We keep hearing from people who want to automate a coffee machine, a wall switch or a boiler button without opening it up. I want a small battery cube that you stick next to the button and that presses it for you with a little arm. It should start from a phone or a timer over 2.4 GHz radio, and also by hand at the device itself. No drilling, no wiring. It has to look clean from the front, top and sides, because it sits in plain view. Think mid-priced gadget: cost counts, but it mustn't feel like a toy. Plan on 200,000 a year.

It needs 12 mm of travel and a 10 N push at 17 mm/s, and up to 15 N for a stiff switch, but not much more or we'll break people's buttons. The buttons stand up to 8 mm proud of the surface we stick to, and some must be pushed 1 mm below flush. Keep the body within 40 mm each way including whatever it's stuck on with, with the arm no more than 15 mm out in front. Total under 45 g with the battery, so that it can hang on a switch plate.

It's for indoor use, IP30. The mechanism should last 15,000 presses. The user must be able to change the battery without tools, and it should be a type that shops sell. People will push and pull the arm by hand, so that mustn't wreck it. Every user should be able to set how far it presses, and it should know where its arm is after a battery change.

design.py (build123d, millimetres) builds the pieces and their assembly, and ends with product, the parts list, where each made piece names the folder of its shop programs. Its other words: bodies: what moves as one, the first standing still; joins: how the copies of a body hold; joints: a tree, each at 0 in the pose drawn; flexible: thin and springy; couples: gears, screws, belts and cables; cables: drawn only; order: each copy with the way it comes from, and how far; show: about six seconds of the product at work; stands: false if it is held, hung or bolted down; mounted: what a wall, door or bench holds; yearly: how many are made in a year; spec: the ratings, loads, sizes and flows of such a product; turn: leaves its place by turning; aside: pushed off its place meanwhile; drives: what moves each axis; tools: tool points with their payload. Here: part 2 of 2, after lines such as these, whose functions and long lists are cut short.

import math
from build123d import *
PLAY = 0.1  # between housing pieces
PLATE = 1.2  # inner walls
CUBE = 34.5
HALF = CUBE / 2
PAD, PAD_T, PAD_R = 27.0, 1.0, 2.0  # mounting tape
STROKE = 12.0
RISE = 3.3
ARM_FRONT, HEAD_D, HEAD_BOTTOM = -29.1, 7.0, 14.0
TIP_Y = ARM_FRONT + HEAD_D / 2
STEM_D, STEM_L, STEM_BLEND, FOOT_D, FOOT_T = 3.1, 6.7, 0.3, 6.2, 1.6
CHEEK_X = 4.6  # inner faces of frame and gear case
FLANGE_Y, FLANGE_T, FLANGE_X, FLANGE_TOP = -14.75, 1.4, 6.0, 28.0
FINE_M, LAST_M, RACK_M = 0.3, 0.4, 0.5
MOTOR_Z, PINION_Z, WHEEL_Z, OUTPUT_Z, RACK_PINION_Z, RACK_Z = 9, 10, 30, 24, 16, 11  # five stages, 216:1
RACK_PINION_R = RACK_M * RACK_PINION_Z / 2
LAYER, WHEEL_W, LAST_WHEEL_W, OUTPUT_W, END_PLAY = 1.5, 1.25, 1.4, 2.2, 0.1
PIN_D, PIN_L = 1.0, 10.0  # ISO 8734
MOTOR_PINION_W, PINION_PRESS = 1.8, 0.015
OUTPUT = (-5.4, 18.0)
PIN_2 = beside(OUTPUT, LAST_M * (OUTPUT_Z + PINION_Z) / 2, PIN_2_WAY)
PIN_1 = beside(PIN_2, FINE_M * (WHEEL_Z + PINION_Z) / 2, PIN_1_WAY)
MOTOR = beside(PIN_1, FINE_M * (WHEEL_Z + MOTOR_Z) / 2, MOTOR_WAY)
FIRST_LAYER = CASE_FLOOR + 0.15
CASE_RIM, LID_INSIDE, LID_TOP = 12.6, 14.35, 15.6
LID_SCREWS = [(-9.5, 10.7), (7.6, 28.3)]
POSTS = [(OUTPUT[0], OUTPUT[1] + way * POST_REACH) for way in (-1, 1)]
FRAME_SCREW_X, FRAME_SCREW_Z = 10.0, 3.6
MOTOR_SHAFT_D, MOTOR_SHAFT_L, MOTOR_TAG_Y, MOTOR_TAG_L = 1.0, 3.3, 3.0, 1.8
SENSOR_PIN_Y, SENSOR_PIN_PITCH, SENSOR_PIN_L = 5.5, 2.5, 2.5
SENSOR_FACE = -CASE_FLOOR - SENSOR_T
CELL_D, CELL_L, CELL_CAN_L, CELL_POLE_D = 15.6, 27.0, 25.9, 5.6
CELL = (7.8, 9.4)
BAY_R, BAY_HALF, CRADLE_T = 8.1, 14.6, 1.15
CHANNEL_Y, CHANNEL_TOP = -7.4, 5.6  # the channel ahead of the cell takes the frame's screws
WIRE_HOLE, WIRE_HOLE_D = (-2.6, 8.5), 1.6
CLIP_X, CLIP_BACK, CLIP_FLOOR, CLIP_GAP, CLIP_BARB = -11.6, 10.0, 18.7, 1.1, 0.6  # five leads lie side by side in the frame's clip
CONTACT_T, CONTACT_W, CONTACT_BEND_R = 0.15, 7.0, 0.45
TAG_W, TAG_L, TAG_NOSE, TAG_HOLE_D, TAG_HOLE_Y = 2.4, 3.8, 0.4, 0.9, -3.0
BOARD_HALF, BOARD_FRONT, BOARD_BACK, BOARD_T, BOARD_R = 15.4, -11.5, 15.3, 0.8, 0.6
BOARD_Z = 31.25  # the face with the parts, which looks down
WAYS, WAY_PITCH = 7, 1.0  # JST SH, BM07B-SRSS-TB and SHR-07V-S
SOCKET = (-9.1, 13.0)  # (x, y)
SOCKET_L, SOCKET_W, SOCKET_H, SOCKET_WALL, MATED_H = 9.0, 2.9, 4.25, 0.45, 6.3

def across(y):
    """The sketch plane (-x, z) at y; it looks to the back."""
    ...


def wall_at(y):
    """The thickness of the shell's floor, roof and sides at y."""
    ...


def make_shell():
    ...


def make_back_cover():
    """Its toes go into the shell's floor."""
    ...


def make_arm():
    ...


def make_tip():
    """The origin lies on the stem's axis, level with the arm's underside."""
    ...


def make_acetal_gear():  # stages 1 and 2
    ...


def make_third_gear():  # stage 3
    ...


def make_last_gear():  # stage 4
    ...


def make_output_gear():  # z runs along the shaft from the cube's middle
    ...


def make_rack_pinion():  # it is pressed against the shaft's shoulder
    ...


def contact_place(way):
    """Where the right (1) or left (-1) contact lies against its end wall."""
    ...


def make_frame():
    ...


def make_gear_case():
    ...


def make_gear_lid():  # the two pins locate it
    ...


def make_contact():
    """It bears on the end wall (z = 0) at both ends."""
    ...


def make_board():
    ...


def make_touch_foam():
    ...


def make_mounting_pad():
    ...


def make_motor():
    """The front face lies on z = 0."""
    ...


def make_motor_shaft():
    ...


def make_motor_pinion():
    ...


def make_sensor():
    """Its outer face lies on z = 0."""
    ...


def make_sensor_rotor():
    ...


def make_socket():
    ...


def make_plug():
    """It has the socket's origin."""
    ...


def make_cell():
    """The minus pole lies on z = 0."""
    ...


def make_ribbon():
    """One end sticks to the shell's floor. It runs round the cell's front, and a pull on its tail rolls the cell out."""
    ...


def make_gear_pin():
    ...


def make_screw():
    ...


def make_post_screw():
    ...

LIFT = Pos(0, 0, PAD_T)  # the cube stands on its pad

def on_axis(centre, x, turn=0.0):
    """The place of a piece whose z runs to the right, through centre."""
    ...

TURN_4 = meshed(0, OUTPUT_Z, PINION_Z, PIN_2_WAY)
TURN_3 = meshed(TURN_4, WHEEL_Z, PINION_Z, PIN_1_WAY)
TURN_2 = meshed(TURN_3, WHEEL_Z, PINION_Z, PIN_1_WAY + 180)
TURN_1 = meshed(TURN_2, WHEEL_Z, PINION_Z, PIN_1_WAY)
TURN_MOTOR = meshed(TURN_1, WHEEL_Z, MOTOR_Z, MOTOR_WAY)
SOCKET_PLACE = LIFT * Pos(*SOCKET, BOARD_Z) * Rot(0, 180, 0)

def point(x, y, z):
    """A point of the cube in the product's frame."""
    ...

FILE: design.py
def lead(d, colour, *corners):
    """A lead along straight runs, with a bend of a little over three diameters' radius at each corner."""
    corners = [Vector(point(*c)) for c in corners]
    ways = [(b - a).normalized() for a, b in zip(corners, corners[1:])]
    through = [(corners[0], ways[0])]
    for corner, before, after in zip(corners[1:], ways, ways[1:]):
        back = 3.3 * d * math.tan(math.radians(before.get_angle(after)) / 2)
        through += [(corner - before * back, before), (corner + after * back, after)]
    through.append((corners[-1], ways[-1]))
    return {"d": d, "finish": colour + " plastic", "through": [["frame", list(at), list(way)] for at, way in through]}


def from_plug(way, z):
    """A lead's first corners: down from its way of the plug to z."""
    x = SOCKET[0] - (way - (WAYS + 1) / 2) * WAY_PITCH
    return (x, SOCKET[1], BOARD_Z - MATED_H), (x, SOCKET[1], z)


def through_clip(way, y):
    """From the plug through the frame's clip, and forward to y in the channel between cradle and motor."""
    start, (x, _, z) = corners = from_plug(way, CLIP_FLOOR + CLIP_GAP / 2)
    return *corners, (x - PLAY, y, z)


if __name__ == "__main__":
    acetal_gear, contact = make_acetal_gear(), make_contact()
    gear_pin, screw, post_screw = make_gear_pin(), make_screw(), make_post_screw()
    assembly = Compound(children=[
        LIFT * make_shell(),  # Shell-1
        LIFT * make_back_cover(),  # Back cover-1
        Location() * make_mounting_pad(),  # Mounting pad-1
        LIFT * make_arm(),  # Arm-1
        LIFT * Pos(0, TIP_Y, HEAD_BOTTOM) * make_tip(),  # Tip-1
        LIFT * make_frame(),  # Frame-1
        LIFT * make_gear_case(),  # Gear case-1
        LIFT * make_gear_lid(),  # Gear lid-1
        on_axis(PIN_1, CHEEK_X) * gear_pin,  # Gear pin-1
        on_axis(PIN_2, LID_TOP - PIN_L) * gear_pin,  # Gear pin-2
        on_axis(MOTOR, CHEEK_X) * make_motor(),  # Motor-1
        on_axis(MOTOR, CHEEK_X) * make_motor_shaft(),  # Motor shaft-1
        on_axis(MOTOR, CHEEK_X + MOTOR_SHAFT_L - MOTOR_PINION_W - 0.3, TURN_MOTOR) * make_motor_pinion(),  # Motor pinion-1
        on_axis(PIN_1, FIRST_LAYER, TURN_1) * acetal_gear,  # Acetal gear-1
        on_axis(PIN_2, FIRST_LAYER + LAYER, TURN_2) * acetal_gear,  # Acetal gear-2
        on_axis(PIN_1, FIRST_LAYER + 2 * LAYER, TURN_3) * make_third_gear(),  # Third gear-1
        on_axis(PIN_2, FIRST_LAYER + 3 * LAYER, TURN_4) * make_last_gear(),  # Last gear-1
        on_axis(OUTPUT, 0) * make_output_gear(),  # Output gear-1
        on_axis(OUTPUT, 0) * make_rack_pinion(),  # Rack pinion-1
        on_axis(OUTPUT, SENSOR_FACE) * make_sensor(),  # Position sensor-1
        on_axis(OUTPUT, SENSOR_FACE) * make_sensor_rotor(),  # Sensor rotor-1
        LIFT * Pos(0, 0, BOARD_Z + BOARD_T) * Rot(0, 180, 0) * make_board(),  # Board-1
        LIFT * Pos(0, 0, BOARD_Z + BOARD_T) * make_touch_foam(),  # Touch foam-1
        SOCKET_PLACE * make_socket(),  # Socket-1
        SOCKET_PLACE * make_plug(),  # Plug-1
        *[LIFT * contact_place(way) * contact for way in (1, -1)],  # Contact
        LIFT * make_ribbon(),  # Ribbon-1
        on_axis(CELL, -CELL_L / 2) * make_cell(),  # Cell-1
        *[on_axis(at, CASE_RIM + PLATE) * screw for at in LID_SCREWS],  # Screw
        *[on_axis(at, SENSOR_FACE) * Rot(180, 0, 0) * post_screw for at in POSTS],  # Post screw
        *[LIFT * across(CHANNEL_Y).location * Pos(x, FRAME_SCREW_Z) * screw for x in (-FRAME_SCREW_X, FRAME_SCREW_X)],  # Screw
    ])

RIGHT, LEFT, BACK, AHEAD, ABOVE, BELOW = [1, 0, 0], [-1, 0, 0], [0, 1, 0], [0, -1, 0], [0, 0, 1], [0, 0, -1]
MOTOR_NAME = "brushed DC motor M20, 10 x 8 x 15, shaft 1, 3 V, 15500 rpm, stall 1.5 mN m at 0.9 A"
SENSOR_NAME = "rotary potentiometer 10k, 11 x 12 x 2.1, hollow rotor for a D shaft 2.4"
POWER_LEAD, SIGNAL_LEAD = 0.6, 0.5  # 28 and 32 AWG, thin wall

product = {
    "name": "Cube button pusher",
    "yearly": 200000,
    "pieces": {
        "Shell": {"folder": "shell", "material": "ABS", "finish": "white plastic"},
        "Back cover": {"folder": "back_cover", "material": "ABS", "finish": "white plastic"},
        "Mounting pad": {"folder": "mounting_pad", "material": "foam", "finish": "white plastic"},
        "Arm": {"folder": "arm", "material": "acetal (POM)", "finish": "white plastic"},
        "Tip": {"folder": "tip", "material": "ABS", "finish": "white plastic"},
        "Frame": {"folder": "frame", "material": "PA6", "finish": "grey plastic"},
        "Gear case": {"folder": "gear_case", "material": "PA6", "finish": "dark grey plastic"},
        "Gear lid": {"folder": "gear_lid", "material": "PA6", "finish": "dark grey plastic"},
        "Acetal gear": {"folder": "acetal_gear", "material": "acetal (POM)", "finish": "white plastic"},
        "Third gear": {"folder": "third_gear", "material": "alloy steel 42CrMo4", "finish": "steel"},
        "Last gear": {"folder": "last_gear", "material": "alloy steel 42CrMo4", "finish": "steel"},
        "Output gear": {"folder": "output_gear", "material": "alloy steel 42CrMo4", "finish": "steel"},
        "Rack pinion": {"folder": "rack_pinion", "material": "PA6-GF30", "finish": "black plastic"},
        "Board": {"folder": "board", "material": "FR4", "finish": "green plastic"},
        "Touch foam": {"folder": "touch_foam", "material": "foam", "finish": "grey plastic"},  # conductive, faced with cloth
        "Contact": {"folder": "contact", "material": "phosphor bronze", "finish": "nickel", "flexible": True},
        "Gear pin": {"bought": "hardened dowel pin ISO 8734 1 x 10", "material": "hardened steel", "finish": "steel", "grams": 0.06},
        "Screw": {"bought": "TAPPING 1.7x6"},
        "Post screw": {"bought": "TAPPING 1.7x8"},
        "Motor": {"bought": MOTOR_NAME, "material": "steel, nickel plated", "finish": "nickel", "grams": 4.2},
        "Motor shaft": {"bought": MOTOR_NAME, "material": "stainless steel", "finish": "steel", "grams": 0.1},
        "Motor pinion": {"bought": "motor pinion, module 0.3, 9 teeth, for a 1 mm shaft", "material": "brass", "finish": "brass",
                         "grams": 0.08},
        "Position sensor": {"bought": SENSOR_NAME, "material": "PBT", "finish": "black plastic", "grams": 0.35},
        "Sensor rotor": {"bought": SENSOR_NAME, "material": "acetal", "finish": "white plastic", "grams": 0.05},
        "Socket": {"bought": "board socket JST SH BM07B-SRSS-TB, 7 ways, 1 A", "material": "nylon", "finish": "#e6dcc0 plastic",
                   "grams": 0.15},
        "Plug": {"bought": "keyed plug JST SH SHR-07V-S with crimp contacts, 7 ways, 1 A", "material": "nylon",
                 "finish": "white plastic", "grams": 0.1},
        "Ribbon": {"bought": "polyester pull ribbon 6 x 0.1 x 47, one end self-adhesive", "material": "fabric", "finish": "red plastic",
                   "flexible": True, "grams": 0.02},
        "Cell": {"bought": "lithium cell CR2, 3 V, 0.8 Ah", "material": "nickel steel can with filling", "finish": "steel", "grams": 11},
    },
    "bodies": {
        "frame": ["Shell-1"],
        "arm": ["Arm-1", "Tip-1"],
        "output": ["Output gear-1", "Rack pinion-1", "Sensor rotor-1"],
        "gear 4": ["Last gear-1"],
        "gear 3": ["Third gear-1"],
        "gear 2": ["Acetal gear-2"],
        "gear 1": ["Acetal gear-1"],
        "rotor": ["Motor shaft-1", "Motor pinion-1"],
    },
    "joins": [
        ["Mounting pad-1", "Shell-1", "glue"],  # pad, foam and ribbon are self-adhesive
        ["Back cover-1", "Frame-1", "snap"],  # ramped both ways, so that a nail in the notch pulls it open; its toes hold the lower edge
        ["Tip-1", "Arm-1", "press"],  # on crush ribs
        ["Gear pin-1", "Gear case-1", "press"],  # a light push fit; both pins are captive
        ["Gear pin-2", "Gear case-1", "press"],
        ["Motor pinion-1", "Motor shaft-1", "press"],
        ["Motor-1", "Gear case-1", "press"],
        ["Rack pinion-1", "Output gear-1", "press"],
        ["Sensor rotor-1", "Output gear-1", "press"],  # on the shaft's ribs
        ["Board-1", "Frame-1", "snap"],
        ["Ribbon-1", "Shell-1", "glue"],
        ["Contact-1", "Frame-1", "press"],  # barbed
        ["Contact-2", "Frame-1", "press"],
        ["Touch foam-1", "Board-1", "glue"],
        ["Socket-1", "Board-1", "solder"],
        ["Plug-1", "Socket-1", "press"],
    ],
    "joints": [
        {"name": "stroke", "type": "slide", "on": "frame", "moves": "arm", "at": point(0, FLANGE_Y + FLANGE_T / 2, OUTPUT[1]), "axis": BELOW,
         "range": [-RISE, STROKE - RISE]},
        *[{"name": body, "type": "hinge", "on": "frame", "moves": body, "at": point(x, *centre), "axis": RIGHT}
          for body, centre, x in (("output", OUTPUT, 0), ("gear 4", PIN_2, FIRST_LAYER + 4 * LAYER),
                                  ("gear 3", PIN_1, FIRST_LAYER + 3 * LAYER),
                                  ("gear 2", PIN_2, FIRST_LAYER + 2 * LAYER), ("gear 1", PIN_1, FIRST_LAYER + LAYER),
                                  ("rotor", MOTOR, CHEEK_X))],
    ],
    "couples": [
        {"follows": "output", "drive": "stroke", "ratio": math.degrees(1 / RACK_PINION_R), "between": ["Rack pinion-1", "Arm-1"]},
        {"follows": "gear 4", "drive": "output", "ratio": -OUTPUT_Z / PINION_Z, "between": ["Last gear-1", "Output gear-1"]},
        {"follows": "gear 3", "drive": "gear 4", "ratio": -WHEEL_Z / PINION_Z, "between": ["Third gear-1", "Last gear-1"]},
        {"follows": "gear 2", "drive": "gear 3", "ratio": -WHEEL_Z / PINION_Z, "between": ["Acetal gear-2", "Third gear-1"]},
        {"follows": "gear 1", "drive": "gear 2", "ratio": -WHEEL_Z / PINION_Z, "between": ["Acetal gear-1", "Acetal gear-2"]},
        {"follows": "rotor", "drive": "gear 1", "ratio": -WHEEL_Z / MOTOR_Z, "between": ["Motor pinion-1", "Acetal gear-1"]},
    ],
    # The rated 10 N and 4 N of guide friction take 0.056 N m at the output. Through 216:1 at 60 % that is 0.43 mN m and 0.3 A
    # at the motor, and 17 mm/s behind the 1.3 ohm of cell, fuse, bridge and shunt. A comparator chops the current at 0.42 A, or 15 N;
    # without it the stalled motor would draw 0.66 A and put 37 N on the rack.
    # Nominal root stresses in MPa, at that limit and under a hand's 50 N on the rack: hardened steel teeth 80 and 190 (yield 1100),
    # acetal teeth and rack 17 and 41 (yield 65), rack pinion 21 and 51 (strength 110).
    # The rack's backlash is the only lost motion between arm and sensor: 0.2 at most, against the overrun of 0.3.
    "drives": [{"joint": "stroke", "by": ["Motor-1", "Motor shaft-1"], "rated": 10, "peak": 15, "speed": 17, "brake": False}],
    "tools": [{"on": "Tip-1", "at": point(0, TIP_Y, HEAD_BOTTOM - STEM_L - FOOT_T), "payload_kg": 1.0}],
    # Rails: cell, 3 V, 0.7 A at most -> plug ways 1 (plus) and 2 (minus) -> resettable fuse -> reverse-polarity MOSFET
    # -> VDD, 3 V, with 100 uF -> MOSFET switch and filter -> touch detector, 0.1 mA, which is off while the motor runs.
    # Motor: H-bridge of four MOSFETs (4 A) on VDD, each on a port of its own, returning through a shunt -> ways 6 and 7, 28 AWG.
    # A blocked motor takes 0.6 W until the time-out of 1.5 s, or the watchdog, ends it. The fuse holds 0.5 A and trips from 1 A,
    # on a short. One failed MOSFET can't run the motor, which needs a high and a low side.
    # Position sensor: fed by a port of the radio module, 0.3 mA -> way 5; wiper -> way 4 -> converter input; ground -> way 3; 32 AWG.
    # Touch electrode, reset button and LED are on the board. There is no brake and no stop button; no lead moves.
    # The leads come crimped in the plug. They are laid into the frame's clip and soldered to their tags before the board goes on.
    "cables": [
        lead(POWER_LEAD, "red", *from_plug(7, 20.4),  # its loop is the slack for plugging in
             *[(-12.0, MOTOR[0] + MOTOR_TAG_Y + 0.15, z) for z in (20.4, MOTOR[1])]),
        lead(POWER_LEAD, "blue", *from_plug(6, 21.4), (-12.6, 9.6, 21.4), (-12.6, 6.0, 21.4), (-12.0, 3.4, MOTOR[1]),
             (-12.0, MOTOR[0] - MOTOR_TAG_Y + 0.15, MOTOR[1])),
        *[lead(SIGNAL_LEAD, colour, *through_clip(5 - k, 1.0), (-10.1, -7.5, OUTPUT[1] + (1 - k) * SENSOR_PIN_PITCH),
               (-10.1, OUTPUT[0] - SENSOR_PIN_Y + 0.15, OUTPUT[1] + (1 - k) * SENSOR_PIN_PITCH))
          for k, colour in enumerate(("orange", "yellow", "brown"))],
        lead(POWER_LEAD, "black", *through_clip(2, 3.6), (-8.6, -0.9, 14.6), (-11.5, TAG_HOLE_Y, CELL[1]),
             (-BAY_HALF + CONTACT_T, TAG_HOLE_Y, CELL[1])),
        lead(POWER_LEAD, "red", *through_clip(1, 4.6), (-6.4, -0.6, 15.0), (-9.4, *WIRE_HOLE), (8.0, *WIRE_HOLE),
             (12.0, TAG_HOLE_Y, CELL[1]), (BAY_HALF - CONTACT_T, TAG_HOLE_Y, CELL[1])),
    ],
    "order": [
        {"put": ["Gear case-1"]},
        {"group": "motor", "steps": [
            {"put": ["Motor-1", "Motor shaft-1"]},
            {"put": ["Motor pinion-1"], "from": RIGHT, "travel": 6},
        ]},
        {"put": ["@motor"], "from": LEFT, "travel": 20},
        {"put": ["Gear pin-1", "Gear pin-2"], "from": RIGHT, "travel": 12},
        {"put": ["Acetal gear-1"], "from": RIGHT, "travel": 14},
        {"put": ["Acetal gear-2"], "from": RIGHT, "travel": 14},
        {"put": ["Third gear-1"], "from": RIGHT, "travel": 12},
        {"put": ["Last gear-1"], "from": RIGHT, "travel": 12},
        {"put": ["Output gear-1"], "from": RIGHT, "travel": 26},
        {"put": ["Gear lid-1"], "from": RIGHT, "travel": 8},
        {"put": ["Screw-1", "Screw-2"], "from": RIGHT, "travel": 10},
        # The gearbox now lies lid down on the timing pins, and all that follows, up to the post screws, comes from above.
        {"put": ["Rack pinion-1"], "from": LEFT, "travel": 16},
        {"put": ["Arm-1"], "from": LEFT, "travel": 20},
        {"group": "cradle", "steps": [
            {"put": ["Frame-1"]},
            {"put": ["Contact-1", "Contact-2"], "from": BACK, "travel": 25},
        ]},
        {"put": ["@cradle"], "from": LEFT, "travel": 32},
        {"put": ["Position sensor-1", "Sensor rotor-1"], "from": LEFT, "travel": 14},
        {"put": ["Post screw-1", "Post screw-2"], "from": LEFT, "travel": 16},
        {"group": "board", "steps": [
            {"put": ["Board-1"]},
            {"put": ["Socket-1"], "from": BELOW, "travel": 8},
            {"put": ["Touch foam-1"], "from": ABOVE, "travel": 5},
        ]},
        {"put": ["@board"], "from": ABOVE, "travel": 12},
        {"put": ["Plug-1"], "path": [[0, 0, -4], [0, 12, 0]]},
        # The test of the open module leaves the arm two teeth up, by its top end, where its head passes through the slot.
        {"put": ["Shell-1"], "from": AHEAD, "travel": 48, "aside": {"Arm-1": [0, 0, 2 * math.pi * RACK_M]}},
        {"put": ["Screw-3", "Screw-4"], "from": BACK, "travel": 34},
        {"put": ["Tip-1"], "from": RIGHT, "travel": 10},
        {"put": ["Ribbon-1"], "from": BACK, "travel": 20},
        {"put": ["Cell-1"], "from": BACK, "travel": 20},
        {"put": ["Back cover-1"], "turn": {"at": point(0, HALF - 0.25, wall_at(HALF) + PLAY), "axis": LEFT, "angle": 25},
         "from": [0, 1, 0.5], "travel": 12},
        {"put": ["Mounting pad-1"], "from": BELOW, "travel": 6},
    ],
    "show": [
        {"move": {"stroke": -RISE}, "seconds": 0.6},
        {"move": {"stroke": STROKE - RISE}, "seconds": 1.0},
        {"move": {"stroke": -RISE}, "seconds": 1.0},
        {"move": {"stroke": STROKE - RISE}, "seconds": 1.0},
        {"move": {"stroke": STROKE - RISE}, "seconds": 1.0},
        {"move": {"stroke": -RISE}, "seconds": 1.0},
        {"move": {"stroke": 0}, "seconds": 0.6},
    ],
    "stands": False,
    "mounted": ["Mounting pad-1"],
    "spec": {
        "size": [CUBE, HALF - ARM_FRONT, CUBE + PAD_T],
        "grams": 38,
        "volts": 3,
        "ip": 30,
        "work": [{"drive": "stroke", "by": "motor", "out": "stroke", "travel": STROKE, "newtons": 10, "rated": 15}],
        "loads": [{"on": "Tip-1", "newtons": 10, "way": ABOVE, "at": point(0, TIP_Y, HEAD_BOTTOM - STEM_L - FOOT_T)}],
    },
}
